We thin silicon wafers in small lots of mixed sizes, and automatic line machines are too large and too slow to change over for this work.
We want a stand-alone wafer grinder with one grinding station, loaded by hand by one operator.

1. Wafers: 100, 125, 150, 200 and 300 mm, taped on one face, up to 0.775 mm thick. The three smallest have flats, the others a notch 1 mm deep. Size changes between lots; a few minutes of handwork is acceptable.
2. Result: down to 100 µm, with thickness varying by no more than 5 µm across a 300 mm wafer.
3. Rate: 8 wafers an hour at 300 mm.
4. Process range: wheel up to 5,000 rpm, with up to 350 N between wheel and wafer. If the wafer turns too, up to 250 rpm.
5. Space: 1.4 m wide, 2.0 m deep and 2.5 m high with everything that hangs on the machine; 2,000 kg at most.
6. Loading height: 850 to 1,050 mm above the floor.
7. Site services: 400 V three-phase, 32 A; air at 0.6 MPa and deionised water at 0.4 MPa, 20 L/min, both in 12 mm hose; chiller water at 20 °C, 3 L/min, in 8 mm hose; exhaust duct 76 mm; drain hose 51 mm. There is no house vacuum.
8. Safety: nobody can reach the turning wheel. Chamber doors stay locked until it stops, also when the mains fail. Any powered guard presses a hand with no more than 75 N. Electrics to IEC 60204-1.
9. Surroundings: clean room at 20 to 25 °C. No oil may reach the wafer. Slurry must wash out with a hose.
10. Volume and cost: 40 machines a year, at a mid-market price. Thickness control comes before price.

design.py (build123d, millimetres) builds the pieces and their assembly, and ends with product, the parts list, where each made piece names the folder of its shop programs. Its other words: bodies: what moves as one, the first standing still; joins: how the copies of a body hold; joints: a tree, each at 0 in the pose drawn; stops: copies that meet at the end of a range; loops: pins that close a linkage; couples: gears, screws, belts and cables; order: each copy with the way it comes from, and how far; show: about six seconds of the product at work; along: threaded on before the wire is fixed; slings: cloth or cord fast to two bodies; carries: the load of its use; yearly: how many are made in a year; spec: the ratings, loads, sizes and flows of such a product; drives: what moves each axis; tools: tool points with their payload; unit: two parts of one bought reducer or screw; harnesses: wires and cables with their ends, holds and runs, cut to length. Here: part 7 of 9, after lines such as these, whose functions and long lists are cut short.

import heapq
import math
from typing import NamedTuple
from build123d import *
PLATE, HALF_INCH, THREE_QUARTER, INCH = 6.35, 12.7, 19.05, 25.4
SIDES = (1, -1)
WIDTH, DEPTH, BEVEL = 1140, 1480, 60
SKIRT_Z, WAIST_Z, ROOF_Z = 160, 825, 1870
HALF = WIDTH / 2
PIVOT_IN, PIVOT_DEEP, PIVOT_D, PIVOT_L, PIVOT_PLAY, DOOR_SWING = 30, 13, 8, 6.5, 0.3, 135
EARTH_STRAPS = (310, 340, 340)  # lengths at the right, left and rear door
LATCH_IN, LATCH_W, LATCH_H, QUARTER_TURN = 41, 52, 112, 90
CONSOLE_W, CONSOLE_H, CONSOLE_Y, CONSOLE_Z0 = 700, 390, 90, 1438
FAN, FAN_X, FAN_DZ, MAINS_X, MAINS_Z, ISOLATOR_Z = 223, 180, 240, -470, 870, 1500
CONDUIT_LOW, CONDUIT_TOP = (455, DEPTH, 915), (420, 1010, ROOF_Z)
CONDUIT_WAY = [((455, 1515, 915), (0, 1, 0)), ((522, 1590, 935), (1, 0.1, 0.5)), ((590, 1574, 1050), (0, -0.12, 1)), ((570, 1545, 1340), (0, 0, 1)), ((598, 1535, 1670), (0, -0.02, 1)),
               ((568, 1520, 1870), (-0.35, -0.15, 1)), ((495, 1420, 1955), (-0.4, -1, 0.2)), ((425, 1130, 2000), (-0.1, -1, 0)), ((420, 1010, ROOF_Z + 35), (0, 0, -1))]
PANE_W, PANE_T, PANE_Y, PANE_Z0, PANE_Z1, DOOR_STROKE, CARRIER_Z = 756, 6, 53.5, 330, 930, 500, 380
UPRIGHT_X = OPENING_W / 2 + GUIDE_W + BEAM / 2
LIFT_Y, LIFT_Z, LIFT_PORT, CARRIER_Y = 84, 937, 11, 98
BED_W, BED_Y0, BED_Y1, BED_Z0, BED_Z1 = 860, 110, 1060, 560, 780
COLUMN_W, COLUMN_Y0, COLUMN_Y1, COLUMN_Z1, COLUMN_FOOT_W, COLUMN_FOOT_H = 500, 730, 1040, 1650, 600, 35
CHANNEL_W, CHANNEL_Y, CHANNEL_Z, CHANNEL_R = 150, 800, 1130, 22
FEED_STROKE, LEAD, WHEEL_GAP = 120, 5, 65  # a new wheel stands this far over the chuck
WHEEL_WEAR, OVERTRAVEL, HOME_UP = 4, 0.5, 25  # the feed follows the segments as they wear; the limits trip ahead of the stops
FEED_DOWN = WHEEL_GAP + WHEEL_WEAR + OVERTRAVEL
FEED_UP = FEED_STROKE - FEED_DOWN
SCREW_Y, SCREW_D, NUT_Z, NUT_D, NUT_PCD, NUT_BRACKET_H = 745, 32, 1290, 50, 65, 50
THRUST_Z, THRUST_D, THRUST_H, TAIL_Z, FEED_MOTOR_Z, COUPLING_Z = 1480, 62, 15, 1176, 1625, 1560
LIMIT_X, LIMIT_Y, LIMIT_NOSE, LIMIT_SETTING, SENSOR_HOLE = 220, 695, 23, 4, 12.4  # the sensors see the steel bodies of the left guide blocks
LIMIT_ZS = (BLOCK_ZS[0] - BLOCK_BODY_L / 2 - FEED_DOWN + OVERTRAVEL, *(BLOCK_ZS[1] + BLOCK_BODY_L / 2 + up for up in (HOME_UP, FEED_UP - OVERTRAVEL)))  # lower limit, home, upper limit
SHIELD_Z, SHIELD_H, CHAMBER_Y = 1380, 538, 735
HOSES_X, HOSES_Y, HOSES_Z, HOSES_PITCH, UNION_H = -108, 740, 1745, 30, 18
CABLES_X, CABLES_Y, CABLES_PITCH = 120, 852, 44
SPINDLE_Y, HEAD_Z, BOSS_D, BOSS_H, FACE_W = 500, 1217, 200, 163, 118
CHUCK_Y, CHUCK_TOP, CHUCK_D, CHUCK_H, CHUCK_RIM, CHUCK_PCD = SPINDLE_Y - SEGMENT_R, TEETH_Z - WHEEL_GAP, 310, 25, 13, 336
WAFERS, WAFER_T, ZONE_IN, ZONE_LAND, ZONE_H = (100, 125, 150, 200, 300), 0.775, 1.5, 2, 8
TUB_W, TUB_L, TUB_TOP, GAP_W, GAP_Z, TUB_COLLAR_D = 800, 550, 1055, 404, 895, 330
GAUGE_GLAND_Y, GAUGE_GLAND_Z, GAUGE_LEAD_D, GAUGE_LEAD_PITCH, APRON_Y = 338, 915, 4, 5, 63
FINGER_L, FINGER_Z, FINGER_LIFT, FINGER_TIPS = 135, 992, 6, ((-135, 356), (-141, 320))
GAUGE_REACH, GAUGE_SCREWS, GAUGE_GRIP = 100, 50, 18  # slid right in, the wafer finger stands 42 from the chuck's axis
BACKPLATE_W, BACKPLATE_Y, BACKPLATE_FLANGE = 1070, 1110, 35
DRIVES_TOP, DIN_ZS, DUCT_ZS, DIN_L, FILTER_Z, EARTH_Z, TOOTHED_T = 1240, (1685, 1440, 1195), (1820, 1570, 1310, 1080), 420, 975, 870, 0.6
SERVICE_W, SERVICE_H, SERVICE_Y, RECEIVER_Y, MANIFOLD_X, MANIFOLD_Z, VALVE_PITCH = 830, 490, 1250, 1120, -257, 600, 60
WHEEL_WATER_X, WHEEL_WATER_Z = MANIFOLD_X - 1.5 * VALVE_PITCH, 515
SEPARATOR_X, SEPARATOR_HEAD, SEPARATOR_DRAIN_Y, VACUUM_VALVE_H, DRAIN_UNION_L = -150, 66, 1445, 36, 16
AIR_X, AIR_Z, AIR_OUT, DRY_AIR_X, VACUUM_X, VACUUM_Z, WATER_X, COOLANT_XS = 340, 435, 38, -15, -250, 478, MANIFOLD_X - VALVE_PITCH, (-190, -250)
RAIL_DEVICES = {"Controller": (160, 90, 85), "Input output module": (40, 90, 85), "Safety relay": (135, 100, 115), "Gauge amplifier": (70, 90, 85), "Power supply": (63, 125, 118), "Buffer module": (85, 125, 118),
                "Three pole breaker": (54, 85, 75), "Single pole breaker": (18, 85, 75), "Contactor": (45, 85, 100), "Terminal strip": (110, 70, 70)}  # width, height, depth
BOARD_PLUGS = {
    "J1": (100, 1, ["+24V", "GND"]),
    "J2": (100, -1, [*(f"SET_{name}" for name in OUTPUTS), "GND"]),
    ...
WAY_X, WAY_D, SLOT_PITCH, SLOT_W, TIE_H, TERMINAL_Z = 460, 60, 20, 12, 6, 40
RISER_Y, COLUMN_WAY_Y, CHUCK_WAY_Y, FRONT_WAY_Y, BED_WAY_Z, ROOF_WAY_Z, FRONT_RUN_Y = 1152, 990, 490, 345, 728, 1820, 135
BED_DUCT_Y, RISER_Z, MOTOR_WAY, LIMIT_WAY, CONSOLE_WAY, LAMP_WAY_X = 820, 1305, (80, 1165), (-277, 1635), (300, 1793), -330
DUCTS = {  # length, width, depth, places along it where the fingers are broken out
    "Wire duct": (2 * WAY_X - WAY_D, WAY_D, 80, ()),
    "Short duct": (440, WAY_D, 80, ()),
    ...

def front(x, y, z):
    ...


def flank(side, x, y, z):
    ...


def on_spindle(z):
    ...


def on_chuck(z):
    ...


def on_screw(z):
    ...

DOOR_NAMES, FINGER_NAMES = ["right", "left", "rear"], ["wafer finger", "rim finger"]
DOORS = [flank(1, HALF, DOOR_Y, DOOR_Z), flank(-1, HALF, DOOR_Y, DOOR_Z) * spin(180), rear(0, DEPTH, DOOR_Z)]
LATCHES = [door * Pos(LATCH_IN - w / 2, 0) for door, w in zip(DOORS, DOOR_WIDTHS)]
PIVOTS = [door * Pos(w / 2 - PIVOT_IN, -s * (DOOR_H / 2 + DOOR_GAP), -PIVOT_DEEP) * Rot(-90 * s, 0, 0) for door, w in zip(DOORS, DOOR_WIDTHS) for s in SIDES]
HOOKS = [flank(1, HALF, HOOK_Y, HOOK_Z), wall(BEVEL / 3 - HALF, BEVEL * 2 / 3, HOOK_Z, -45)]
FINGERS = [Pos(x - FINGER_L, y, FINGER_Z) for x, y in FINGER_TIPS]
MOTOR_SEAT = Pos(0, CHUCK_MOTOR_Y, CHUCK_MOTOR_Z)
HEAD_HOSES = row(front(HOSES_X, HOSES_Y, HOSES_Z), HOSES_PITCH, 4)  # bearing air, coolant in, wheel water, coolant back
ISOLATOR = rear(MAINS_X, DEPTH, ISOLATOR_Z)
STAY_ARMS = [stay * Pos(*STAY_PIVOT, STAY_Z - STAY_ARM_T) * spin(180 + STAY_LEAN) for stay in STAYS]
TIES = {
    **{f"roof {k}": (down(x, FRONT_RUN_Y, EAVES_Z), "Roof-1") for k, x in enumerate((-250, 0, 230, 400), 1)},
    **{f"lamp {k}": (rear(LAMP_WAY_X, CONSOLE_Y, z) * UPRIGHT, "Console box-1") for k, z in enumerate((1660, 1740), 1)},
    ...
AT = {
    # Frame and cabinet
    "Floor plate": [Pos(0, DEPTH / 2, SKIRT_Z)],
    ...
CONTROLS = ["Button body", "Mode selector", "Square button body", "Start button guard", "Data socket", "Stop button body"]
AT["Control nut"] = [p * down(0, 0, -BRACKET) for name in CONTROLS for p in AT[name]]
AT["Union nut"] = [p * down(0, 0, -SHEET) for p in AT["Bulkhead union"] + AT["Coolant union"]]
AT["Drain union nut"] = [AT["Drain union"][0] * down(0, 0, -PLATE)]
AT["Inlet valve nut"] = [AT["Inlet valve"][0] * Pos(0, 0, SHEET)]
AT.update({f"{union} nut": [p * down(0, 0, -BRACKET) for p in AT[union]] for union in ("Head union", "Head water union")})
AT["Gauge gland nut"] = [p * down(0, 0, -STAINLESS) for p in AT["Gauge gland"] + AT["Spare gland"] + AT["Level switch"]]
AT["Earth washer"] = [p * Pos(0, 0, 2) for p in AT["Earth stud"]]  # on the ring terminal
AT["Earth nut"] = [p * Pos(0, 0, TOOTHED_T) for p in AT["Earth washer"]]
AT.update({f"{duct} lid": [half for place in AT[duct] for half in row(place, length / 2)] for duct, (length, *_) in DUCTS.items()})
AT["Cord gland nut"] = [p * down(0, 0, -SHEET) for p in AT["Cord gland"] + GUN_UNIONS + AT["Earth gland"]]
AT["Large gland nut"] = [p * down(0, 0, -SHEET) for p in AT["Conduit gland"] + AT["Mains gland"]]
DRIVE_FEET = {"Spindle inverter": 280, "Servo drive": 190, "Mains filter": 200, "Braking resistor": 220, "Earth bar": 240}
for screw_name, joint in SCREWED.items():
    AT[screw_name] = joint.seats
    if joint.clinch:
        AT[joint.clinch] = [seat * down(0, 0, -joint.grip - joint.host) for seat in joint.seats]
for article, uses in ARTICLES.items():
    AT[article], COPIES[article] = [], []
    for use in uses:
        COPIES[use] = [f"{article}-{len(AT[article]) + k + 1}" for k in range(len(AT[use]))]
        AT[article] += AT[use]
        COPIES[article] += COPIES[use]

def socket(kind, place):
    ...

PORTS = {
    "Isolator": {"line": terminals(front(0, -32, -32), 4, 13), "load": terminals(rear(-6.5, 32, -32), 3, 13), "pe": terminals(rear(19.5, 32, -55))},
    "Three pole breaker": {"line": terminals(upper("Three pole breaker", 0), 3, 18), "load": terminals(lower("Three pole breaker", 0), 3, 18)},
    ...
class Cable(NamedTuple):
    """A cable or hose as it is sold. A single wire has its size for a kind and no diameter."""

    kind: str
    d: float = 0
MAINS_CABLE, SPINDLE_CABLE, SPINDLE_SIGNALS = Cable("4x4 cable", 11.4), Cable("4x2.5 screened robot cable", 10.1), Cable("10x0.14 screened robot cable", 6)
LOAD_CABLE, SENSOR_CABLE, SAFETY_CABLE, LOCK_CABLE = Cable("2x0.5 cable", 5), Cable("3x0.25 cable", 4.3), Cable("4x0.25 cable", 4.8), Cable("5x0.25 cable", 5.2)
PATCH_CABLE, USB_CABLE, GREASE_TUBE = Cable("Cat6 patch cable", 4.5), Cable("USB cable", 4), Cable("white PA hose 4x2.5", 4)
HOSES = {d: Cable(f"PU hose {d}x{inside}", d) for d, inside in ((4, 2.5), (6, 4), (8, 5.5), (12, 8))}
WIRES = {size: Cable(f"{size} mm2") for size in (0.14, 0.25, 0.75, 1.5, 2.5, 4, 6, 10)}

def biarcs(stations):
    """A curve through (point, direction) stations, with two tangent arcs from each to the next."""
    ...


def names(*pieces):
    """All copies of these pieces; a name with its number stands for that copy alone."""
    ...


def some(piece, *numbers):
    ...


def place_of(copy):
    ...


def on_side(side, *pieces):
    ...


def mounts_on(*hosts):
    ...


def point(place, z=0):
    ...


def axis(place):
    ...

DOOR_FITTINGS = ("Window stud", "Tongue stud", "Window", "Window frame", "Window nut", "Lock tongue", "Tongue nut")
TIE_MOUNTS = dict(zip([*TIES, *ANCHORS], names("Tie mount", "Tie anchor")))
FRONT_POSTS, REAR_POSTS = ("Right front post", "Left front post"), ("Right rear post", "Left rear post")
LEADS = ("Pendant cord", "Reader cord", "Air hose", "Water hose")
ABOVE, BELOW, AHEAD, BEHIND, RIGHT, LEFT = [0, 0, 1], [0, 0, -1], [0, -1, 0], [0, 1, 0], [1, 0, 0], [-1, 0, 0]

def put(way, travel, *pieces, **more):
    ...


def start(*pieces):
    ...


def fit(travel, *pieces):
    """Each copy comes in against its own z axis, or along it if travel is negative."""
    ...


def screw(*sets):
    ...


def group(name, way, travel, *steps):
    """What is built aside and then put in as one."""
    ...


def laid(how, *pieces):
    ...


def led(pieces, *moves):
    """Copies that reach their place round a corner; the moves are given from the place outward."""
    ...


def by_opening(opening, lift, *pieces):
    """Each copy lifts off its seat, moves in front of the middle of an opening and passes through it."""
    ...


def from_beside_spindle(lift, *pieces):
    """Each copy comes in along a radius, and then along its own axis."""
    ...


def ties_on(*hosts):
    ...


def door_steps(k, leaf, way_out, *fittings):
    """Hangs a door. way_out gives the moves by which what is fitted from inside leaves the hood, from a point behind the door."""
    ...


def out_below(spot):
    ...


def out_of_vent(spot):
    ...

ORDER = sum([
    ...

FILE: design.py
    group("feed screw", AHEAD, 150, start("Ball screw", "Ball nut"), fit(8, "Grease fitting-3"), put(ABOVE, 310, "Nut bracket"), screw("Ball nut screw"),
          group("thrust unit", ABOVE, 130, start("Feed housing"), put(BELOW, 40, "Thrust bearing outer-2", "Thrust bearing inner-2"), put(BELOW, 40, "Thrust bearing outer-1", "Thrust bearing inner-1"),
                fit(20, "Bearing retainer"), screw("Retainer screw"), put(ABOVE, 130, "Screw seal")),
          put(ABOVE, 130, "Screw collar"), put(ABOVE, 130, "Screw lock nut"), put(ABOVE, 80, "Feed coupling"), put(BELOW, 20, "Tail bearing outer", "Tail bearing inner"),
          put(BELOW, 10, "Tail circlip"), put(BELOW, 20, "Tail block")),
    screw("Feed housing screw", "Tail block screw"), fit(50, "Feed motor", "Feed motor shaft"), screw("Feed motor screw"), fit(20, "Stop block"), screw("Stop block screw"),
    group("limits", AHEAD, 70, start("Limit bracket"), fit(-30, "Limit sensor"), fit(25, "Limit sensor nut")), screw("Limit bracket screw"),
    group("saddle", AHEAD, 60, start("Saddle"), fit(20, "Stop dog", "Grease block", *some("Feed dowel", 3, 4)), screw("Stop dog screw", "Grease block screw"),
          fit(8, *some("Grease nipple", 3, 4, 5), *some("Grease fitting", 4, 5, 6)), ties_on("Saddle")),
    screw("Block screw", "Nut bracket screw"),  # the ball nut is tightened from below with the saddle raised, and the tail block with it lowered
    put(AHEAD, 100, "Bellows bracket"), screw("Bellows bracket screw"),
    group("left wall", ABOVE, 900, start("Left chamber wall"), fit(5, *some("Shield nut", 1, 2)), fit(10, "Wall grommet-1"), ties_on("Left chamber wall")), group("right wall", ABOVE, 900, start("Right chamber wall"), fit(5, *some("Shield nut", 3, 4))),
    screw("Chamber wall screw"), put(AHEAD, 120, "Way shield"), screw("Shield screw"), put(ABOVE, 160, "Way hood"), screw("Way hood screw"), put(AHEAD, 50, "Way bellows"),
    put(AHEAD, 80, "Right way cover", "Left way cover"), screw("Way cover screw", "Way cover bolt"),
    # Head
    group("head", AHEAD, 120, start("Head bracket"),
          group("wheel spindle", BELOW, 400, start("Spindle housing"), put(BELOW, 90, "Spindle air bush-1"), put(ABOVE, 90, "Spindle air bush-2"), put(BELOW, 20, "Spindle thrust ring-1"),
                # The graphite is ground and lapped in the housing before the shaft goes in
                put(BELOW, 15, "Nose dowel"), put(BELOW, 440, "Spindle shaft"),
                group("spacer", BELOW, 80, start("Thrust spacer"), put(BELOW, 10, "Gallery O-ring-1"), put(ABOVE, 10, "Gallery O-ring-2")),
                group("nose", BELOW, 100, start("Nose cap"), put(ABOVE, 20, "Spindle thrust ring-2"), fit(10, "Gallery plug")), screw("Nose screw"),
                put(ABOVE, 240, "Motor sleeve"), screw("Sleeve screw"), put(ABOVE, 230, "Spindle stator", "Spindle rotor"), put(ABOVE, 100, "Rotor nut"),
                put(ABOVE, 70, "Encoder ring"), put(ABOVE, 210, "Jacket O-ring"), put(ABOVE, 220, "Cooling jacket"),
                group("motor cap", ABOVE, 90, start("Motor cap"), put(BELOW, 50, "Encoder head"), screw("Encoder screw")), screw("Motor cap screw"),
                group("wheel union rotor", ABOVE, 30, start("Wheel union rotor"), put(BELOW, 25, "Union O-ring-1")), fit(60, "Wheel union"), screw("Wheel union screw"),
                put(ABOVE, 390, "Tilt ring-1"), put(ABOVE, 390, "Tilt ring-2")),
          from_beside_spindle(-58, "Spindle screw"),
          *(group(f"guard half {k}", way, 150, start(f"Guard lid-{k}"), put(BELOW, 20, f"Guard band-{k}")) for k, way in ((1, BEHIND), (2, AHEAD))),
          from_beside_spindle(14, "Guard screw", "Leak fitting"),
          group("wheel mount", BELOW, 50, start("Wheel flange"), put(ABOVE, 20, "Flange O-ring"), fit(10, "Balancing screw")), screw("Wheel flange screw"),
          group("cup wheel", BELOW, 40, start("Wheel body"), put(BELOW, 10, "Diamond segment")), screw("Wheel screw"), fit(8, "Spindle elbow"), fit(10, "Power socket", "Signal socket"), fit(30, "Balance stud"),
          ties_on("Head bracket")),
    screw("Head screw"),
    put(AHEAD, 45, "Rod eye"), fit(20, "Stud nut"),
    *(group(f"balancer {k}", ABOVE, 60, start(f"Balance arm-{k}"), put(ABOVE, 270, f"Balance cylinder-{k}", f"Balance rod-{k}"),
            fit(37, *names("Balance cylinder screw")[4 * k - 4:4 * k]), put(BELOW, 40, f"Rod eye nut-{k}")) for k in (1, 2)),
    screw("Balance arm bolt"),
    group("hose bracket", ABOVE, 150, start("Hose bracket"), fit(5, "Motor wall nut"), fit(15, "Head water union"), fit(12, "Head water union nut"), fit(15, "Head union"), fit(12, "Head union nut"), ties_on("Hose bracket")),
    screw("Hose bracket screw"),
    group("cable bracket", ABOVE, 150, start("Cable bracket"), fit(5, "Cable wall nut"), fit(15, "Power gland", "Signal gland"), fit(12, "Bracket gland nut")), screw("Cable bracket screw"),
    *(group(piece.lower(), ABOVE, 220, start(piece), fit(10, f"Wall grommet-{k}")) + screw(f"{piece} screw") for k, piece in ((2, "Motor wall"), (3, "Cable wall"))),
    ties_on("Balance arm"),
    # Gauge and nozzles
    put(ABOVE, 100, "Gauge post"), put(ABOVE, 310, "Post seal"),
    group("gauge", ABOVE, 130, start("Gauge arm"), put(BELOW, 20, "Gauge head", "Gauge finger"), screw("Gauge slide screw", "Gauge screw", "Arm clamp screw")),
    group("rinse", ABOVE, 260, start("Gauge shelf"), put(BELOW, 20, "Shelf leg"), fit(5, "Pipe block nut"), put(ABOVE, 10, "Pipe block"), screw("Pipe block screw"), put(RIGHT, 80, "Rinse pipe"),
          fit(10, "Pipe set screw"), put(LEFT, 20, "Rinse union"), put(RIGHT, 20, "Rinse nozzle")),
    screw("Shelf screw"), put(ABOVE, 20, "Drip cap"), fit(10, "Nozzle washer"), put(ABOVE, 25, "Nozzle stem"), fit(15, "Nozzle O-ring"), fit(60, "Chuck nozzle"), fit(20, "Nozzle set screw"),
    led(names("Nozzle fitting"), (0, 0, -11), (0, -70, 0), (0, 0, -300), (0, 300, -200), (-700, 0, 0)),
    # Door lifts
    fit(-27, *some("Door sensor", 2, 3)),
    *(group(f"door lift {k}", ABOVE, 600, start(f"Lift bracket-{k}"), put(ABOVE, 570, f"Lift cylinder-{k}", f"Lift rod-{k}"), put(BELOW, 560, f"Lift cylinder nut-{k}"),
            put(BELOW, 25, f"Lift rod nut-{k}")) for k in (1, 2)),
    screw("Lift bracket screw"), *(led([f"Lift rod nut-{k}"], (0, 0, -70), (120 * s, 0, 0), (0, -200, 0)) for k, s in zip((3, 4), SIDES)),
    # Electrical cabinet
    group("electrics", ABOVE, 50, start("Backplate"), led(["Backplate foot nut"], (0, 0, 8), (0, -80, 0)), led(["Backplate top nut"], (0, 0, -8), (0, -80, 0)),
          fit(-15, "Board standoff"), fit(10, "Plate grommet-1"), fit(20, *DRIVE_FEET, *some("Device rail", 1, 2, 3), "Riser duct", "Interface board"),
          fit(90, "Device rail-4", "Wire duct", "Short duct"), screw("Drive screw", "Device rail screw", "Wire duct screw", "Board screw"), fit(90, *mounts_on("Wire duct", "Riser duct")),
          fit(20, *(copy for copy in names(*RAIL_DEVICES) if copy not in names("Input output module"))), *(fit(90, copy) for copy in names("Input output module"))),
    led(names("Backplate foot screw"), (0, 0, -220), (1100, 0, 0)), fit(300, "Column duct lid"),
    # Hood
    group("hood", ABOVE, 1100, start("Header"), fit(5, "Control plate nut"), fit(20, "Console box"), put(RIGHT, 30, "Right front post"), put(LEFT, 30, "Left front post"), fit(50, "Sill cleat"),
          fit(40, "Side lintel", "Side sill"), fit(40, "Hood side"), put(BEHIND, 30, *REAR_POSTS), fit(40, "Rear lintel", "Rear sill"), put(ABOVE, 20, "Roof"),
          *(group(f"roof rib {k}", BELOW, 1100, start(f"Roof rib-{k}"), fit(20, f"Roof duct nut-{k}")) for k in (1, 2)), put(ABOVE, 40, "Hatch frame", "Tower bracket", "Mist stub-2"),
          *(led([lug], Vector(axis(door)) * -100, (0, 0, -1000)) for lug, door in zip(names("Stay lug"), DOORS)),
          *(led([copy], Vector(axis(place_of(copy))) * 100, (0, 0, -1000)) for piece in ("Earth stud", "Earth washer", "Earth nut") for copy in some(piece, 2, 4, 6, 7)),
          *(led([nut], Vector(axis(place_of(nut))) * 14, Vector(axis(DOORS[k // 2])) * -120, (0, 0, -1000)) for k, nut in enumerate(names("Pivot nut"))),
          fit(5, "Lamp nut", "Holder nut", "Cradle nut", "Hook nut"),
          *(led(on_side(s, "Hood nut")[:-1], (0, 0, 8), (-80 * s, 0, 0), (0, 0, -100)) for s in SIDES), led(names("Hood nut")[-2:], (0, 0, 8), (0, -80, 0), (0, 0, -100)),
          fit(-27, "Door sensor-1", "Guard lock"), fit(45, "Lock screw"), fit(27, "Door sensor nut"), fit(20, "Chamber lamp", "Roof duct"), screw("Lamp screw", "Roof duct screw"), fit(70, *mounts_on("Roof duct")),
          fit(10, "Roof duct lid", "Roof grommet", "Console grommet"), ties_on("Roof", "Console box", "Left front post"),
          *(led([mount], Vector(axis(place_of(mount))) * 100, (0, 0, -1000)) for mount in mounts_on("Right front post", *REAR_POSTS)),
          fit(15, "Cord gland", "Air gun union", "Water gun union", "Conduit gland", "Mains gland", "Earth gland"), fit(12, "Cord gland nut", "Large gland nut"),
          led(names("Isolator", "Isolator shaft"), (0, -60, 0), (0, 0, -800)), screw("Isolator screw"), fit(20, "Isolator handle"),
          *(door_steps(k, f"Side door-{k}", out_below, *(put([-s, 0, 0], 30, *on_side(s, piece)) for piece in DOOR_FITTINGS)) for k, s in enumerate(SIDES, 1))),
    *(led(on_side(s, "Hood screw")[:-1], (0, 0, -20), (0, 30, 0), (-50 * s, 0, 0), (0, 30, -200), (200 * s, 0, 0)) for s in SIDES), led(names("Hood screw")[-2:], (0, 0, -20), (0, -50, 0), (0, 0, -200), (0, 200, 0)),
    screw("Backplate top screw"), laid("threaded", "Mist duct", "Drain hose", "Conduit"), laid("opened", "Duct clip", "Drain clip"),
    # Accessories
    fit(20, "Tower base", "Tower pole", "Tower body", "Green tier", "Amber tier", "Red tier", "Tower cap"), screw("Tower screw"),
    fit(20, "Pendant holder", "Reader cradle", "Gun hook"), screw("Holder screw", "Cradle screw", "Hook screw"),
    group("pendant", AHEAD, 30, start("Pendant", "Pendant dial"), fit(-10, "Pendant magnet")), fit(110, "Barcode reader"),
    *(led([gun], (0, 0, 6), Vector(axis(hook)) * 40) for gun, hook in zip(names("Spray gun"), HOOKS)),
    laid("threaded", *LEADS),
    # Lids, controls, rear door and panels, once all is wired and piped
    by_opening(DOORS[2], 160, "Wire duct lid", "Short duct lid", "Riser duct lid"), by_opening(AT["Rear panel"][0], 60, "Service duct lid"),
    *(by_opening(bay, 15, *on_side(s, "Bed duct lid")) for bay, s in zip(AT["Louvred panel"], SIDES)),
    group("controls", AHEAD, 60, start("Control plate"), fit(50, "Touch panel", "Touch glass"), screw("Touch panel screw"),
          fit(55, *CONTROLS, "Green button", "Red button", "Power on button", "Power off button", "Start button", "Stop button"), fit(50, "Control nut")),
    screw("Control plate screw"), fit(10, "Roof hatch"), screw("Hatch screw"), fit(50, "Front sill"), screw("Sill screw"),
    door_steps(3, "Rear door-1", out_of_vent, fit(110, "Filter fan"), ties_on("Rear door")), fit(30, "Outlet filter"),
    group("front panel", AHEAD, 30, start("Front panel"), fit(5, *some("Panel nut", 1, 2))),
    *(group(f"panel {k}", axis(place_of(copy)), 30, start(copy), fit(25, *some("Recessed pull", 2 * k - 1, 2 * k)), fit(5, *some("Panel nut", 2 * k + 1, 2 * k + 2)))
      for k, copy in enumerate(names("Rear panel", "Louvred panel"), 1)),
    screw("Panel screw"),
    led(["Wafer-1"], (45, -30, 0), (0, 0, 57), (0, -560, 0)),
], [])


def hinge(name, on, place, **more):
    return {"name": name, "type": "hinge", "on": on, "moves": name, "at": point(place), "axis": axis(place), **more}


def slide(name, moves, place, travel):
    return {"name": name, "type": "slide", "on": "frame", "moves": moves, "at": point(place), "axis": axis(place), "range": travel}

JOINTS = [
    slide("feed", "head", on_screw(NUT_Z), [-FEED_DOWN, FEED_UP]),
    hinge("feed screw", "frame", on_screw(THRUST_Z)),
    hinge("wheel", "head", on_spindle(HEAD_Z)),
    hinge("chuck", "frame", on_chuck(BED_Z1)),
    hinge("chuck motor", "frame", MOTOR_SEAT),
    slide("front door", "front door", Pos(0, PANE_Y, PANE_Z1), [0, DOOR_STROKE]),
    slide("gauge slide", "gauge slide", FINGERS[0] * flank(1, 0, 0, 0), [0, GAUGE_REACH]) | {"holds_by": names("Gauge slide screw-1", "Gauge arm")},
    *(hinge(finger, on, place * front(0, 0, 0), range=[-math.degrees(WAFER_T / FINGER_L), FINGER_LIFT])  # down to the bare chuck
      for finger, on, place in zip(FINGER_NAMES, ("gauge slide", "frame"), FINGERS)),
    *(joint for k, door in enumerate(DOOR_NAMES) for joint in (
        hinge(f"{door} door", "frame", PIVOTS[2 * k], range=[0, DOOR_SWING], after={f"{door} latch": QUARTER_TURN}, holds_by="hand"),
        hinge(f"{door} stay", "frame", STAY_ARMS[k]),
        hinge(f"{door} latch", f"{door} door", LATCHES[k], range=[0, QUARTER_TURN], holds_by=[f"Latch body-{k + 1}", f"Latch handle-{k + 1}"]))),
    hinge("isolator", "frame", ISOLATOR, range=[0, QUARTER_TURN], holds_by=["Isolator-1", "Isolator shaft-1"]),
    hinge("handwheel", "frame", AT["Pendant dial"][0], holds_by=["Pendant-1", "Pendant dial-1"]),
]
STOPS = [
    {"joint": "feed", "at": -FEED_DOWN, "between": ["Stop dog-1", "Stop block-1"]},
    {"joint": "feed", "at": FEED_UP, "between": ["Stop dog-1", "Stop block-2"]},
    *({"joint": "front door", "at": end, "between": ["Lift rod-1", "Lift cylinder-1"]} for end in (0, DOOR_STROKE)),
    *({"joint": "gauge slide", "at": end, "between": [copy, "Gauge arm-1"]} for end, copy in zip((0, GAUGE_REACH), names("Gauge slide screw"))),
    *({"joint": f"{door} door", "at": 0, "between": [leaf, post]} for door, leaf, post in zip(DOOR_NAMES, names("Side door", "Rear door"), names(*FRONT_POSTS, "Right rear post"))),
    *({"joint": f"{door} door", "at": DOOR_SWING, "between": [f"Stay track-{k}", f"Stay slider-{k}"]} for k, door in enumerate(DOOR_NAMES, 1)),
    *({"joint": f"{door} latch", "at": end, "between": [f"Latch handle-{k}", f"Latch body-{k}"]} for k, door in enumerate(DOOR_NAMES, 1) for end in (0, QUARTER_TURN)),
    *({"joint": "isolator", "at": end, "between": ["Isolator shaft-1", "Isolator-1"]} for end in (0, QUARTER_TURN)),
]
DRIVES = [
    # 2.39 N m on a lead of 5, at 90%; the balancers carry 1760 of the head's 1880 N at 0.5 MPa; the brake holds the head when power and balance air are lost
    {"joint": "feed", "by": ["Feed motor-1", "Feed motor shaft-1"], "rated": 2700, "peak": 8100, "speed": 50, "brake": True},
    # 6000 rpm, direct; its 18 kJ are braked in 5 s, on mains loss too, when the wheel itself feeds the inverter. Buffer module and air receiver last 13 s or more
    {"joint": "wheel", "by": ["Spindle stator-1", "Spindle rotor-1"], "rated": 8.7, "peak": 13, "speed": 36000, "brake": False},
    # 5.39 N m through a belt of 28 to 112 teeth; 300 rpm
    {"joint": "chuck", "by": ["Chuck motor-1", "Chuck motor shaft-1"], "rated": 21, "peak": 54, "speed": 1800, "brake": False},
    # Two pistons of 25 on rods of 10, regulated to 0.15 MPa: less its weight, the door shuts with under 75 N; check valves hold it anywhere, and end locks when it is shut.
    # Meter-out throttles set its speed. The rating is that of both cylinders, of which one is named
    {"joint": "front door", "by": ["Lift cylinder-1", "Lift rod-1"], "rated": 124, "peak": 124, "speed": 250, "brake": False},
    *({"joint": finger, "by": [f"Gauge head-{k}", f"Gauge finger-{k}"], "rated": 0.14, "peak": 0.2, "speed": 30, "brake": False} for k, finger in enumerate(FINGER_NAMES, 1)),
]

SHOW = [
    {"move": {"feed": FEED_UP - OVERTRAVEL, "handwheel": 360, **dict.fromkeys(FINGER_NAMES, FINGER_LIFT)}, "seconds": 0.7},
    {"move": {"front door": DOOR_STROKE, **dict.fromkeys(FINGER_NAMES, 0)}, "seconds": 0.9},
    {"move": {"feed": WAFER_T - WHEEL_GAP, "wheel": 1080, "chuck": -180}, "seconds": 1.2},
    {"move": {"wheel": 3600, "chuck": -630}, "seconds": 1.8, "steady": True},
    {"move": {"feed": 0, "wheel": 4320, "chuck": -720, **{f"{door} latch": QUARTER_TURN for door in DOOR_NAMES}}, "seconds": 0.8},
    {"move": {"front door": 0, **{f"{door} door": 100 for door in DOOR_NAMES}}, "seconds": 1},
]



SERVICE_WAY_Y, COLUMN_WAY_X = SERVICE_Y + RISER_Y - BACKPLATE_Y, -(COLUMN_W + WAY_D) / 2

# The middle lines of the ducts, drawn on through the grommets until they meet
RISERS = {s: ((s * WAY_X, RISER_Y, BED_WAY_Z), (s * WAY_X, RISER_Y, ROOF_WAY_Z)) for s in SIDES}
TRUNKS = [
    *RISERS.values(),
    *(((-WAY_X, RISER_Y, z), (WAY_X if z > DRIVES_TOP else 0, RISER_Y, z)) for z in DUCT_ZS),
    *(((s * WAY_X, FRONT_WAY_Y, BED_WAY_Z), (s * WAY_X, y, z)) for s in SIDES for y, z in ((SERVICE_WAY_Y, BED_WAY_Z), (FRONT_WAY_Y, TUB_TOP))),
    ((-WAY_X, SERVICE_WAY_Y, BED_WAY_Z), (WAY_X, SERVICE_WAY_Y, BED_WAY_Z)),
    ((-WAY_X, COLUMN_WAY_Y, BED_WAY_Z), (-WAY_X, COLUMN_WAY_Y, WAIST_Z + WAY_D)),
    ((-WAY_X, COLUMN_WAY_Y, WAIST_Z + WAY_D), (COLUMN_WAY_X, COLUMN_WAY_Y, WAIST_Z + WAY_D)),
    ((COLUMN_WAY_X, COLUMN_WAY_Y, WAIST_Z + WAY_D), (COLUMN_WAY_X, COLUMN_WAY_Y, HOSES_Z)),
    ((-WAY_X, CONSOLE_Y, ROOF_WAY_Z), (-WAY_X, RISER_Y, ROOF_WAY_Z)),
]
HOSE_LANE, POWER_LANE, CONTROL_LANE, LEFT_LANE, RIGHT_LANE = (-10, -12, -4), (10, -14, -10), (-16, -8, 16), (10, 12, 8), (10, 12, -12)
DUCT_ROOMS = {copy: [point(place_of(copy) * Pos(s * length / 2, s * w / 2), depth * (s > 0)) for s in SIDES] for duct, (length, w, depth, _) in DUCTS.items() for copy in names(duct)}
DUCT_TIES = {name: (place, host) for name, (place, host) in TIES.items() if host in DUCT_ROOMS}
CONDUIT_POINTS, SWEEP, HOSE_SWEEP, TIE_SPAN = 60, 70, 50, 150
GAUGE_LOOPS = {"lead": (255, (-290, 370, 915), (-320, 385, 880), (-360, 350, 905)), "air": (225, (-305, 375, 925), (-335, 395, 905), (-365, 355, 917))}  # free length, and where it hangs
CORE_COLOURS = ["brown", "blue", "black", "white", "grey", "pink", "yellow", "green", "red", "violet", "orange", "turquoise"]
PLUG_LENGTHS = {"ferrule": 5, "ring": 11, "M8": 30, "M12": 40, "M17": 52, "M23": 64, "RJ45": 22, "USB-A": 24, "D-sub": 34, "pluggable": 10, "board": 10}
BEFORE_HOOD, AFTER_HOOD, ON_BENCH = "Backplate foot screw-1", "Water hose-1", names("Control nut")[-1]


def spot(vector):
    return tuple(round(v, 2) + 0.0 for v in vector)


def coordinates(vector):
    return dict(zip("xyz", vector))


def within(place, corner, opposite):
    return all(min(a, b) <= v <= max(a, b) for v, a, b in zip(place, corner, opposite))


class Course:
    """The course of a line from a port outward: the points at which the fitter bends it, and what holds it."""

    def __init__(self, port):
        copy, name = port.split(".")
        socket = PORTS[copy.rpartition("-")[0]][name]
        mouth = Plane(place_of(copy) * socket.place).offset(socket.rise)
        self.name, self.start = f"{copy} {name}", spot(mouth.offset(PLUG_LENGTHS.get(socket.by.split()[0], 0)).origin)
        self.at, self.heading, self.marks, self.holds, self.trunk = mouth.origin, mouth.z_dir, [self.name], {}, None
        self.end = {"board": copy, "ref": name} if socket.by == "board" else {"on": copy, "by": socket.by, "at": spot(self.at), "out": axis(mouth.location), "row": spot(mouth.x_dir)}
        if socket.by in ("ferrule", "solder"):
            self.end["pitch"] = socket.size
        elif socket.by.startswith(("pluggable", "board", "M", "D-sub")):
            self.end |= {"fitted_in_place": True, "keyed": "a marker with the names of unit and socket"}
        elif socket.by == "open":
            del self.end["on"]

    def aim(self, **place):
        """Straight to a point, of which only the coordinates that change are given."""
        goal = Vector([place.get(letter, now) for letter, now in zip("xyz", self.at)])
        self.at, self.heading = goal, (goal - self.at).normalized()
        self.marks.append(spot(goal))
        return self

    def to(self, **place):
        """Along one axis after the other."""
        for letter, value in place.items():
            self.aim(**{letter: value})
        return self

    def on(self, length):
        return self.aim(**coordinates(self.at + self.heading * length))

    def held(self, name, at, along, **by):
        self.at, self.heading = at, along * math.copysign(1, along.dot(at - self.at))
        self.holds[name] = {**by, "at": spot(at), "along": spot(self.heading)}
        self.marks.append(name)
        return self

    def tie(self, *mounts, first="", across=0, lift=3):
        """Over tie mounts, after moving into their line along the axes given first."""
        for name in mounts:
            mount = Plane(place_of(TIE_MOUNTS[name]) * Pos(0, across, TIE_H + lift))
            if name == mounts[0]:
                self.to(**{letter: coordinates(mount.origin)[letter] for letter in first})
            self.held(name, mount.origin, mount.x_dir, tie=TIE_MOUNTS[name])
        return self

    def strap(self, copy, x, y, heights):
        """Down an upright piece, with ties round both."""
        for z in heights:
            self.held(f"{copy} at {z}", Vector(x, y, z), Vector(BELOW), tie=copy)
        return self

    def gland(self, copy, x=0, y=0):
        seal = Plane(place_of(copy) * Pos(x, y, 8))
        return self.held(f"gland of {self.name}", seal.origin, seal.z_dir, by=copy)

    def lead_of(self, unit):
        """The line starts at this unit, as its coiled cord."""
        self.end |= {"on": unit, "drawn": self.end["on"]}
        return self

    def loop(self, length, *points):
        """From here to the next hold or end the line hangs free."""
        self.marks += [length, *points]
        return self

    def duct(self, heading=None):
        """On into the next duct that lies this way."""
        self.heading = Vector(heading or self.heading)
        ways = [(Vector([min(max(v, a), b) - v for v, a, b in zip(self.at, first, last)]), (Vector(last) - first).normalized()) for first, last in TRUNKS]
        ahead = [(reach, along) for reach, along in ways if abs(along.dot(self.heading)) < 0.1 and reach.dot(self.heading) > 0 and reach.cross(self.heading).length < 40]
        reach, self.along = min(ahead, key=lambda way: way[0].length)
        self.trunk = spot(self.at + reach)
        return self

    def join(self, lane, toward, sweep):
        """Into the bundle that lies in this lane. Wires meet it square; a stiff line sweeps in, and meets it further on."""
        onward = Vector(toward) - self.trunk
        square, level = (Vector(self.trunk) + lane - way * way.dot(Vector(lane)) for way in (self.along, onward.normalized()))
        sweeps = 0 < sweep < onward.length - SLOT_PITCH
        self.on((square - self.at).dot(self.heading) - (2 if sweeps else SLOT_PITCH))
        return spot(level + onward.normalized() * sweep if sweeps else square)


class Link(NamedTuple):
    """One cable, hose or set of wires from port to port. A port given by name alone goes straight into the next duct."""

    cable: Cable
    first: Course | str
    second: Course | str
    nets: list = []
    amps: float = 0.1


def corners_between(start, goal, trunks):
    """The shortest way along the ducts."""
    corners = {start, goal, *(end for trunk in trunks for end in trunk)}
    ways, seen = [(0, [start])], set()
    while ways[0][1][-1] != goal:
        cost, way = heapq.heappop(ways)
        if way[-1] not in seen:
            seen.add(way[-1])
            for corner in (corner for trunk in trunks if within(way[-1], *trunk) for corner in corners if within(corner, *trunk)):
                heapq.heappush(ways, (cost + math.dist(way[-1], corner) + WAY_D, [*way, corner]))
    return ways[0][1]


def rounded(corners, radius):
    """The points at which a line with bends of this radius leaves and meets the straights, and its length."""
    corners, points, length = [Vector(corner) for corner in corners], [], sum(map(math.dist, corners, corners[1:]))
    for last, corner, following in zip(corners, corners[1:], corners[2:]):
        back, ahead = last - corner, following - corner
        turn = math.pi - math.radians(back.get_angle(ahead))
        reach = min(radius * math.tan(turn / 2), 0.48 * back.length, 0.48 * ahead.length)
        points += [corner + back.normalized() * reach, corner + ahead.normalized() * reach] if turn > 0.5 else [corner]
        length -= reach * (2 - turn / math.tan(turn / 2)) if turn > 0.5 else 0
    return [spot(place) for place in points], math.ceil(length) if points else math.ceil(10 * length) / 10


def duct_tie(corners):
    """A line that goes from duct to duct is tied to each mount that it passes on their floors. Gives the first, and the straight on which it lies."""
    for k, (p, q) in enumerate(zip(corners, corners[1:])):
        for name, (place, host) in DUCT_TIES.items():
            (x0, y0, z0), (x1, *_) = ((place.inverse() * Location(corner)).position for corner in (p, q))
            if min(x0, x1) < -SWEEP and max(x0, x1) > SWEEP and within(point(place * Pos(0, y0), z0), *DUCT_ROOMS[host]):
                return k, name, {"tie": TIE_MOUNTS[name], "at": spot(point(place * Pos(0, y0 / 3), TIE_H + 3)), "along": spot(Plane(place).x_dir * math.copysign(1, x1))}
    return 0, None, None


def runs_between(first, marks, last, places, holds, cables):
    """A run lies in a duct, is dressed by hand or, if it is too springy for that, is cut to length and finds its own shape."""
    points = [mark for mark in marks if isinstance(mark, tuple)]
    if len(points) < len(marks):
        return [[first, *(mark for mark in marks if mark not in points), *points, last]]
    corners = [places[first], *points, places[last]]
    points = [b for a, b, c in zip(corners, points, corners[2:]) if math.dist(a, b) + math.dist(b, c) - math.dist(a, c) > 1e-6]
    corners[1:-1] = points
    dressed = {"via": [first, 0, *points, last], "dressed": True}
    steps = [[a + (b - a) * k / math.dist(p, q) for a, b in zip(p, q)] for p, q in zip(corners, corners[1:]) for k in range(2, math.ceil(math.dist(p, q)), 5)]
    if len(points) > CONDUIT_POINTS / 2:
        return [{**dressed, "in": "Conduit-1"}]
    for duct, room in DUCT_ROOMS.items():
        if sum(within(step, *room) for step in steps) > 0.58 * len(steps):
            return [{**dressed, "in": duct}]
    k, name, tie = duct_tie(corners)
    if tie:
        holds[name], places[name] = tie, tie["at"]
        return runs_between(first, points[:k], name, places, holds, cables) + runs_between(name, points[k:], last, places, holds, cables)
    if any(cable.d > 6.5 or "hose" in cable.kind or "robot" in cable.kind for cable in cables):
        bends, length = rounded(corners, max((6 if "screened" in cable.kind else 4) * cable.d for cable in cables))
        return [{"via": [first, length, *bends, last], **({"cover": "ties"} if len(cables) > 1 and length > TIE_SPAN else {})}]
    return [dressed]


def colour_of(net, k, cable):
    if net == "PE":
        return "green-yellow"
    if net in (*PHASES, *MOTOR, *CHOPPER):
        return ("brown", "black", "grey")[k] if cable.d else "black"
    return CORE_COLOURS[k] if cable.d else "white" if net == "GND" else "blue"


def harness(name, after, *links, lane=(0, 0, 0), riser=-1):
    """Links that share their way are bundled. Each harness keeps to one riser, and to its own lane beside the middle of the ducts."""
    trunks = [trunk for trunk in TRUNKS if trunk != RISERS[-riser]]
    pairs = [[Course(end).duct() if isinstance(end, str) else end for end in (link.first, link.second)] for link in links]
    middles = []
    for link, (a, b) in zip(links, pairs):
        way = corners_between(a.trunk, b.trunk, trunks) if a.trunk else []
        sweep = HOSE_SWEEP if "hose" in link.cable.kind else SWEEP if link.cable.d else 0
        middles.append(way and [a.join(lane, way[1], sweep), *(spot(Vector(corner) + lane) for corner in way[1:-1]), b.join(lane, way[-2], sweep)])
    forks, ends, holds, wires, cables, tree = {corner for middle in middles for corner in middle}, {}, {}, [], [], {}
    for (cable, _, _, nets, amps), (a, b), middle in zip(links, pairs, middles):
        passed = [fork for p, q in zip(middle, middle[1:]) for fork in sorted((fork for fork in forks if within(fork, p, q)), key=lambda fork: math.dist(p, fork))[1:]]
        marks = [*a.marks, *middle[:1], *passed, *reversed(b.marks)]
        for p, q in (*zip(marks, marks[1:]), *zip(marks[1:], marks)):
            tree.setdefault(p, {}).setdefault(q, []).append(cable)
        ends |= {a.name: a, b.name: b}
        holds |= a.holds | b.holds
        cores = [(net, k + 1, colour_of(net, k, cable), amps * (net != "PE")) for k, net in enumerate(nets)]
        if cable.d:
            cables.append({"kind": cable.kind, "d": cable.d, "from": a.name, "to": b.name, **({"cores": [[net, str(pin), str(pin), *rest] for net, pin, *rest in cores]} if nets else {})})
        else:
            wires += [[net, f"{a.name}.{pin}", f"{b.name}.{pin}", f"{cable.kind} {colour}", load] for net, pin, colour, load in cores]
    breakouts = {mark: f"breakout {k + 1}" for k, mark in enumerate(mark for mark in tree if len(tree[mark]) > 2 and mark not in holds)}
    places = {**{key: end.start for key, end in ends.items()}, **{key: hold["at"] for key, hold in holds.items()}, **{key: mark for mark, key in breakouts.items()}}
    for mark, key in breakouts.items():
        thickest = max(tree[mark], key=lambda other: len(tree[mark][other]))
        holds[key] = {"at": mark, "along": spot((Vector(places.get(thickest, thickest)) - Vector(mark)).normalized())}
    runs, open_ends = [], [(None, next(iter(ends)))]
    for came_from, station in open_ends:
        for step in (mark for mark in tree[station] if mark != came_from):
            way = [station, step]
            while way[-1] not in places and way[-1] not in breakouts:
                way.append(next(mark for mark in tree[way[-1]] if mark != way[-2]))
            runs += runs_between(breakouts.get(station, station), way[1:-1], breakouts.get(way[-1], way[-1]), places, holds, tree[station][step])
            open_ends.append(way[-2:])
    return {"name": name, "after": names(after)[0], "ends": {key: end.end for key, end in ends.items()}, "holds": holds, "runs": runs, "wires": wires, "cables": cables}


def board_link(cable, ref, other, amps=0.1):
    _, side, nets = BOARD_PLUGS[ref]
    return Link(cable, Course(f"Interface board-1.{ref}").to(y=RISER_Y + 12).duct([0, 0, side]), other, nets, amps)


def earth_link(size, terminal, other):
    """The wires of the earth bar are gathered in front of it."""
    course = Course(f"Earth bar-1.{terminal}").to(y=RISER_Y)
    for _ in range(terminal - 1):
        course.to(x=course.at.X - SLOT_PITCH)
    return Link(WIRES[size], course.duct(LEFT), other, ["PE"])


def door_earth(k):
    """A loop that stands inward, clear of the flanges of door and frame. It meets the door along the hinge."""
    frame, leaf = (Course(f"Earth stud-{number}.ring") for number in (2 * k, 2 * k - 1))
    bow = (frame.at + leaf.at) / 2 + (frame.heading + leaf.heading) * 55 + Plane(place_of(f"Earth stud-{2 * k}")).z_dir * 80
    return Link(Cable("4 mm2 flex"), frame.loop(EARTH_STRAPS[k - 1], spot(bow)), leaf, ["PE"])


def along_wall(course, side):
    """From the back of the hood to a riser."""
    return course.to(y=DEPTH - 110).tie(f"{side} wall", first="x", lift=5).to(y=RISER_Y).duct(LEFT if side == "right" else RIGHT)


def under_roof(course, mount, first="", across=0):
    """From a tie mount under the roof leftward to the roof duct."""
    return course.tie(*(f"roof {k}" for k in range(mount, 0, -1)), first=first, across=across, lift=5).on(40).aim(x=100 - WAY_X, z=ROOF_WAY_Z + 12).duct(LEFT)


def out_of_console(course, mount, across=0):
    return course.tie(mount, across=across, lift=4).on(22).aim(y=60, z=CONSOLE_WAY[1] - 48).to(z=CONSOLE_WAY[1], y=FRONT_RUN_Y)


def from_screen(port, across=-3):
    return out_of_console(Course(f"Touch panel-1.{port}").to(x=-CONSOLE_WAY[0] - across).aim(y=CONSOLE_Y - 12, z=1670), "screen", across)


def from_limit(k):
    course = Course(f"Limit sensor-{k}.lead").to(x=LIMIT_WAY[0])
    if k == 1:
        course.aim(y=CHAMBER_Y - 9, z=1210).tie("limit 1", "limit 2").on(20)
    for z in LIMIT_ZS[k:]:
        course.aim(y=LIMIT_Y, z=z)
    return course.to(z=LIMIT_WAY[1], y=CHANNEL_Y).aim(y=COLUMN_WAY_Y - WAY_D, z=1610).duct(BEHIND)


def from_gauge(k, port):
    """Through one of the four holes of the gland in the tub's wall. The lines of the sliding head hang in a loop."""
    dy, dz = (1.5 - k) * GAUGE_LEAD_PITCH, GAUGE_LEAD_PITCH / 2 * (1 if port == "air" else -1)
    course = Course(f"Gauge head-{k}.{port}")
    if k == 1:
        course.loop(*GAUGE_LOOPS[port])
    else:
        course.to(z=GAUGE_GLAND_Z + dz).aim(x=30 - TUB_W / 2, y=GAUGE_GLAND_Y + dy)
    return course.gland("Gauge gland-1", -dy, dz).duct()


def from_head_union(k, position):
    course = Course(f"Head union-{k}.fixed").tie(f"head {position}", lift=4).to(y=COLUMN_WAY_Y - 12)
    for gathered in reversed(HEAD_HOSES[:position]):
        course.to(x=gathered.position.X - 40)
    return course.duct(LEFT)


def grease_line(k, outlet, mount):
    return Link(GREASE_TUBE, Course(f"Grease fitting-{k}.hose").on(25).tie(mount, lift=2).on(25), Course(f"Grease fitting-{outlet}.hose").on(35))


def from_balancer(k, side):
    return Course(f"Balance cylinder-{k}.air").on(30).aim(y=630, z=COLUMN_Z1 + INCH + 9).tie(f"{side} arm").on(25).aim(y=750, z=1700)


def through_conduit(port, z, across, over):
    """From a drive over the roof and down beside the column's top, at a place of its own in the conduit's bore."""
    spine, side = Wire(biarcs(CONDUIT_WAY)), Vector(RIGHT)
    course = Course(port).to(z=z).aim(x=CONDUIT_LOW[0] + across, y=DEPTH - 80, z=CONDUIT_LOW[2] + over)
    for k in range(CONDUIT_POINTS + 1):
        along = spine % (k / CONDUIT_POINTS)
        side = (side - along * side.dot(along)).normalized()
        course.aim(**coordinates(spine @ (k / CONDUIT_POINTS) + side * across + side.cross(along) * over))
    return course


def under_bed(port):
    course = Course(f"Servo drive-2.{port}").to(z=1000).aim(y=MOTOR_WAY[1], z=930).to(z=BED_WAY_Z + 30).aim(y=BED_Y1 + 11, z=650)
    return course.tie("bed", lift=5).to(z=420).aim(x=0, y=990, z=355).to(y=900)


PHASES, MOTOR, SUPPLY, TORQUE_OFF = ["L1", "L2", "L3"], ["U", "V", "W", "PE"], ["+24V", "GND"], ["+24V", "GND", "STO_A", "STO_B"]
ENCODER, SINE_ENCODER, THERMISTOR = ["+5V", "0V", "DATA+", "DATA-", "CLOCK+", "CLOCK-"], ["+5V", "0V", "A+", "A-", "B+", "B-", "Z+", "Z-"], ["PTC+", "PTC-"]
PENDANT = [*SUPPLY, "WHEEL_A", "WHEEL_B", "AXIS_FEED", "AXIS_CHUCK", "STEP_1", "STEP_10", "STEP_100", "ENABLE_A", "ENABLE_B", "READY"]
DRIVE_CHAIN = ["Servo drive-2", "Servo drive-1", "Spindle inverter-1"]
CHOPPER = ["DC_LINK", "CHOPPER"]


def door_link(k, course):
    return Link(SAFETY_CABLE, f"Safety relay-1.input {k + 1}", course, [*SUPPLY, f"DOOR_{k}A", f"DOOR_{k}B"])


def lock_link(k, course):
    """The lock is connected once the hood is down."""
    course.end["after"] = AFTER_HOOD
    return Link(LOCK_CABLE, f"Safety relay-1.input {k + 1}", course, [*SUPPLY, f"DOOR_{k}A", f"DOOR_{k}B", f"RELEASE_{k}"], 0.25)


def door_hoses(k, side, s):
    """The upper hose comes down along its cylinder; both go on along the tub."""
    upper_hose = Course(f"Lift cylinder-{k}.down").on(28).to(z=1445).strap(f"Lift cylinder-{k}", s * (UPRIGHT_X + 12), LIFT_Y + 12, range(1395, 1000, -125)).on(35).aim(y=150, z=LIFT_Z + LIFT_PORT + 8)
    return [Link(HOSES[6], f"Valve island-1.{side} {way}", course.tie(f"{side} tub 1", f"{side} tub 2", lift=6).to(y=FRONT_WAY_Y - 12).duct([s, 0, 0]))
            for way, course in (("up", Course(f"Lift cylinder-{k}.up")), ("down", upper_hose))]


def along_deck(course, side, s, across=0):
    """From the front of the hood over the deck to its front grommet."""
    return course.aim(x=s * WAY_X - across, y=125, z=WAIST_Z + TIE_H + 3).tie(f"{side} deck 1", f"{side} deck 2", across=across).on(20).aim(y=FRONT_WAY_Y - 50, z=WAIST_Z + 25).duct(BEHIND)


def from_front_sensor(k, side, s):
    return along_deck(Course(f"Door sensor-{k}.lead").to(y=7).aim(x=s * WAY_X, z=860).to(y=70), side, s, -3)


def bus_link(first, second):
    """A patch cable turns once in the duct between the controls and the drives."""
    return Link(PATCH_CABLE, Course(first).to(z=DUCT_ZS[2] + 4), Course(second).to(z=DUCT_ZS[2] + 4))


def chained(source, port):
    return zip([source, *(f"{drive}.{port} out" for drive in DRIVE_CHAIN)], (f"{drive}.{port} in" for drive in DRIVE_CHAIN))


SHORT_HOSES = {
    "Water inlet": Link(HOSES[12], Course("Inlet valve-1.out").to(z=620).aim(y=1400, z=480).to(z=330), Course("Flow switch-1.lower").to(z=330)),
    "Water feed": Link(HOSES[12], Course("Flow switch-1.upper").on(25), Course("Inlet fitting-1.hose").on(25)),
    "Back-flush": Link(HOSES[8], Course("Outlet fitting-3.hose").to(z=680, y=1372), Course("Vacuum valve-1.flush")),
    "Coolant out": Link(HOSES[8], Course("Flow switch-2.upper").to(z=555, y=1425), Course("Coolant union-2.inner").to(y=1425)),
    "Air inlet": Link(HOSES[12], Course("Bulkhead union-1.inner").to(y=1400, z=520), Course("Filter regulator-1.in").on(70)),
    "Filtered air": Link(HOSES[12], Course("Filter regulator-1.out"), Course("Air dryer-1.in")),
    "Dry air": Link(HOSES[12], Course("Air dryer-1.out").to(x=DRY_AIR_X, y=RECEIVER_Y), Course("Air receiver-1.in")),
    "Valve air": Link(HOSES[8], Course("Filter regulator-1.branch"), Course("Valve island-1.in")),
    "Air pressure": Link(HOSES[6], Course("Air receiver-1.switch").to(z=AIR_Z + 12).aim(x=DRY_AIR_X, y=1190).to(y=1285), Course("Pressure switch-1.air").on(40)),
    "Ejector air": Link(HOSES[8], Course("Valve island-1.ejector").to(x=135), Course("Vacuum ejector-1.air").to(x=135)),
    "Ejector vacuum": Link(HOSES[8], Course("Vacuum ejector-1.vacuum").to(z=VACUUM_Z), Course("Water separator-1.vacuum")),
    "Chuck vacuum": Link(HOSES[8], Course("Vacuum valve-1.chuck").to(x=VACUUM_X, y=980).tie("floor 1", "floor 2", first="z", lift=4).to(y=CHUCK_Y, x=0), Course("Chuck union-1.hose")),
    "Vacuum pressure": Link(HOSES[6], Course("Water separator-1.switch").to(z=541), Course("Pressure switch-2.air").to(z=541)),
    "Release air": Link(HOSES[6], Course("Valve island-1.release").to(x=140, y=1368, z=VACUUM_Z), Course("Vacuum valve-1.release")),
    "Separator drain": Link(HOSES[8], Course("Water separator-1.drain").to(y=SEPARATOR_DRAIN_Y), Course("Drain union-1.inner")),
}
HEAD_LOOPS = {  # fitting on the head, union on the column, colour, size, free length
    "Bearing air": ("Spindle elbow-3", "Head union-1", "white", 6, 665),
    "Coolant in": ("Spindle elbow-1", "Head union-2", "white", 6, 510),
    "Wheel water": ("Wheel union-1", "Head water union-1", "blue", 12, 370),
    "Coolant back": ("Spindle elbow-2", "Head union-3", "black", 6, 465),
}
GREASE_LINES = {"Left block grease": grease_line(1, 6, "left grease"), "Right block grease": grease_line(2, 4, "right grease"), "Ball nut grease": grease_line(3, 5, "nut grease")}

HARNESSES = [
    *(harness(name, BEFORE_HOOD, link) for name, link in SHORT_HOSES.items()),
    *(harness(f"{name} loop", BEFORE_HOOD, Link(Cable(f"{colour} {HOSES[d].kind}", d), Course(f"{fitting}.hose").loop(length), Course(f"{union}.loop")))
      for name, (fitting, union, colour, d, length) in HEAD_LOOPS.items()),
    *(harness(name, "Nut bracket screw-1", link) for name, link in GREASE_LINES.items()),
    # What weeps from the wheel's union runs off inside the wheel guard
    harness("Union drain", BEFORE_HOOD, Link(HOSES[6], Course("Wheel union-1.drain").on(75).aim(x=113, y=SPINDLE_Y + 20, z=1410).tie("union drain 1", "union drain 2"), Course("Leak fitting-1.hose"))),
    # Wheel water goes under the bed, out of the column's lowest core hole and up its back, with a bore of 8 all the way: 20 L/min at 0.4 MPa
    harness("Wheel water", BEFORE_HOOD, Link(HOSES[12], Course("Wheel water fitting-1.hose").to(z=WHEEL_WATER_Z, y=1190).aim(x=-190, y=1110, z=BED_Z0 - 12).tie("bed sole", lift=6)
                                             .tie("bed window", first="y", lift=6).on(70).aim(x=-30, y=965, z=890).aim(y=COLUMN_Y1 + 22, z=950).aim(x=HEAD_HOSES[2].position.X, y=COLUMN_Y1 + 12, z=1060)
                                             .tie("back 1", "back 2", "back 3", "back 4", lift=6).on(65).aim(y=930, z=HOSES_Z).tie("head 3", lift=6), Course("Head water union-1.fixed"))),
    harness(
        "Left hose loom", BEFORE_HOOD,
        # Pure water to rinse pipe, chuck nozzle and gun
        Link(HOSES[8], "Outlet fitting-1.hose", Course("Rinse union-1.hose").to(x=-WAY_X - 10).aim(y=440, z=1000).duct(AHEAD)),
        Link(HOSES[8], "Outlet fitting-2.hose", Course("Nozzle fitting-1.hose").tie("leg", first="zx", lift=4).to(y=450, x=-WAY_X - 10).duct(ABOVE)),
        Link(HOSES[8], Course("Outlet fitting-4.hose").to(z=528, x=-100).duct(ABOVE), Course("Water gun union-1.inner").on(100).aim(y=240, z=880).duct(BEHIND)),
        # Coolant from the site's chiller to the spindle's jacket, and back
        Link(HOSES[8], Course("Coolant union-1.inner").to(y=1390, z=650, x=-260).to(y=1280).duct(ABOVE), from_head_union(2, 2)),
        Link(HOSES[8], from_head_union(3, 4), Course("Flow switch-2.lower").to(z=340).aim(x=-WAY_X - 10, y=1260).aim(y=1090, z=600).duct(ABOVE)),
        # Dry air to the wheel spindle's bearing; air from the valves to door, balancers and gauge fingers
        Link(HOSES[8], Course("Air receiver-1.spindle").to(z=430).aim(x=-WAY_X - 10, y=RISER_Y).duct(ABOVE), from_head_union(1, 1)),
        *door_hoses(1, "left", -1),
        Link(HOSES[6], "Valve island-1.right balance", from_balancer(1, "right").to(y=900).aim(y=1015, z=COLUMN_Z1 + 9).tie("column").on(100).aim(x=-200, y=COLUMN_WAY_Y, z=1675).duct(LEFT)),
        Link(HOSES[6], "Valve island-1.left balance", from_balancer(2, "left").to(y=COLUMN_WAY_Y - 12).duct(LEFT)),
        *(Link(HOSES[4], f"Valve island-1.{finger}", from_gauge(k, "air")) for k, finger in enumerate(FINGER_NAMES, 1)),
        lane=HOSE_LANE),
    # Plugged through the deck's cut-out, before the tub covers it
    harness("Table air", "Chuck union-1", Link(HOSES[6], Course("Air receiver-1.table").to(z=520).aim(x=WAY_X - 10, y=RISER_Y).duct(ABOVE),
                                               Course("Table elbow-1.hose").to(y=CHUCK_WAY_Y, x=WAY_X - 10).duct(BELOW)), lane=(-10, -12, 12)),
    harness(
        "Right hose loom", AFTER_HOOD,
        Link(HOSES[6], "Valve island-1.gun", Course("Air gun union-1.inner").to(x=WAY_X).duct(BEHIND)),
        *door_hoses(2, "right", 1),
        lane=HOSE_LANE),
    harness(
        "Power wiring", BEFORE_HOOD,
        Link(WIRES[6], along_wall(Course("Isolator-1.load").to(z=DUCT_ZS[1]).aim(x=MAINS_X - 19.5, y=DEPTH - 55), "left"), "Three pole breaker-1.line", PHASES, 17),
        Link(WIRES[6], "Three pole breaker-1.load", "Mains filter-1.line", PHASES, 17),
        Link(WIRES[6], Course("Mains filter-1.load").on(40).duct(ABOVE), "Contactor-1.line", PHASES, 16.5),
        Link(WIRES[6], "Contactor-1.load", "Contactor-2.load", PHASES, 16.5),
        Link(WIRES[4], "Contactor-2.line", "Three pole breaker-3.line", PHASES, 11),
        Link(WIRES[4], "Contactor-2.tap", "Three pole breaker-4.line", PHASES, 5.5),
        Link(WIRES[4], "Contactor-1.tap", "Three pole breaker-2.line", PHASES, 0.7),
        Link(WIRES[2.5], "Three pole breaker-3.load", "Spindle inverter-1.mains in", PHASES, 11),
        Link(WIRES[1.5], "Three pole breaker-4.load", "Servo drive-2.mains in", PHASES, 5.5),
        Link(WIRES[1.5], "Servo drive-2.mains out", "Servo drive-1.mains in", PHASES, 2),
        Link(WIRES[1.5], "Three pole breaker-2.load", "Power supply-1.mains", PHASES, 0.7),
        # Protective earth
        earth_link(6, 1, along_wall(Course("Isolator-1.pe").to(z=DUCT_ZS[1]), "left")),
        earth_link(6, 2, "Mains filter-1.pe"),
        earth_link(1.5, 3, "Power supply-1.pe"),
        earth_link(1.5, 4, "Power supply-1.bond"),
        *(earth_link(2.5, k, f"{drive}.pe") for k, drive in enumerate(DRIVE_CHAIN, 5)),
        earth_link(4, 8, Course("Earth stud-7.ring").on(25).aim(x=20 - HALF, y=RISER_Y, z=915).duct(RIGHT)),
        earth_link(4, 9, Course("Earth stud-8.ring").on(25).aim(x=20 - HALF, y=1225).aim(x=10 - WAY_X, y=1190).duct(AHEAD)),
        lane=POWER_LANE),
    *(harness(f"Earth of {door} door", f"Cam screw-{k}", door_earth(k)) for k, door in enumerate(DOOR_NAMES, 1)),
    harness("Site cable", AFTER_HOOD, Link(MAINS_CABLE, Course("Mains gland-1.site").gland("Mains gland-1").to(y=1410, z=940).aim(y=1466, z=1030).tie("mains 1", "mains 2", "mains 3", lift=6).on(25),
                                           Course("Isolator-1.line").on(45), [*PHASES, "PE"], 17)),
    # Filter and drives leak over 10 mA: a second protective conductor of 10 mm2, to IEC 60204-1
    harness("Site earth", AFTER_HOOD, Link(WIRES[10], Course("Earth gland-1.site").gland("Earth gland-1").to(y=1400).aim(y=1320, z=WAIST_Z + TIE_H + 3).tie("earth 1", "earth 2").on(70),
                                           Course("Earth bar-1.10").to(y=1230), ["PE"])),
    harness("Braking", BEFORE_HOOD, Link(WIRES[2.5], "Spindle inverter-1.chopper", "Braking resistor-1.element", CHOPPER, 1.5), lane=(-14, -22, -12), riser=1),
    # Motors
    harness("Wheel motor", AFTER_HOOD, Link(SPINDLE_CABLE, through_conduit("Spindle inverter-1.motor", 905, 4.5, 0).to(z=HOSES_Z, x=CABLES_X - CABLES_PITCH / 2).gland("Power gland-1").loop(465),
                                            Course("Power socket-1.plug"), MOTOR, 11)),
    harness("Wheel encoder", AFTER_HOOD, Link(SPINDLE_SIGNALS, through_conduit("Spindle inverter-1.encoder", 895, -2, -7).to(z=HOSES_Z, x=CABLES_X + CABLES_PITCH / 2).gland("Signal gland-1").loop(480),
                                              Course("Signal socket-1.plug"), SINE_ENCODER + THERMISTOR)),
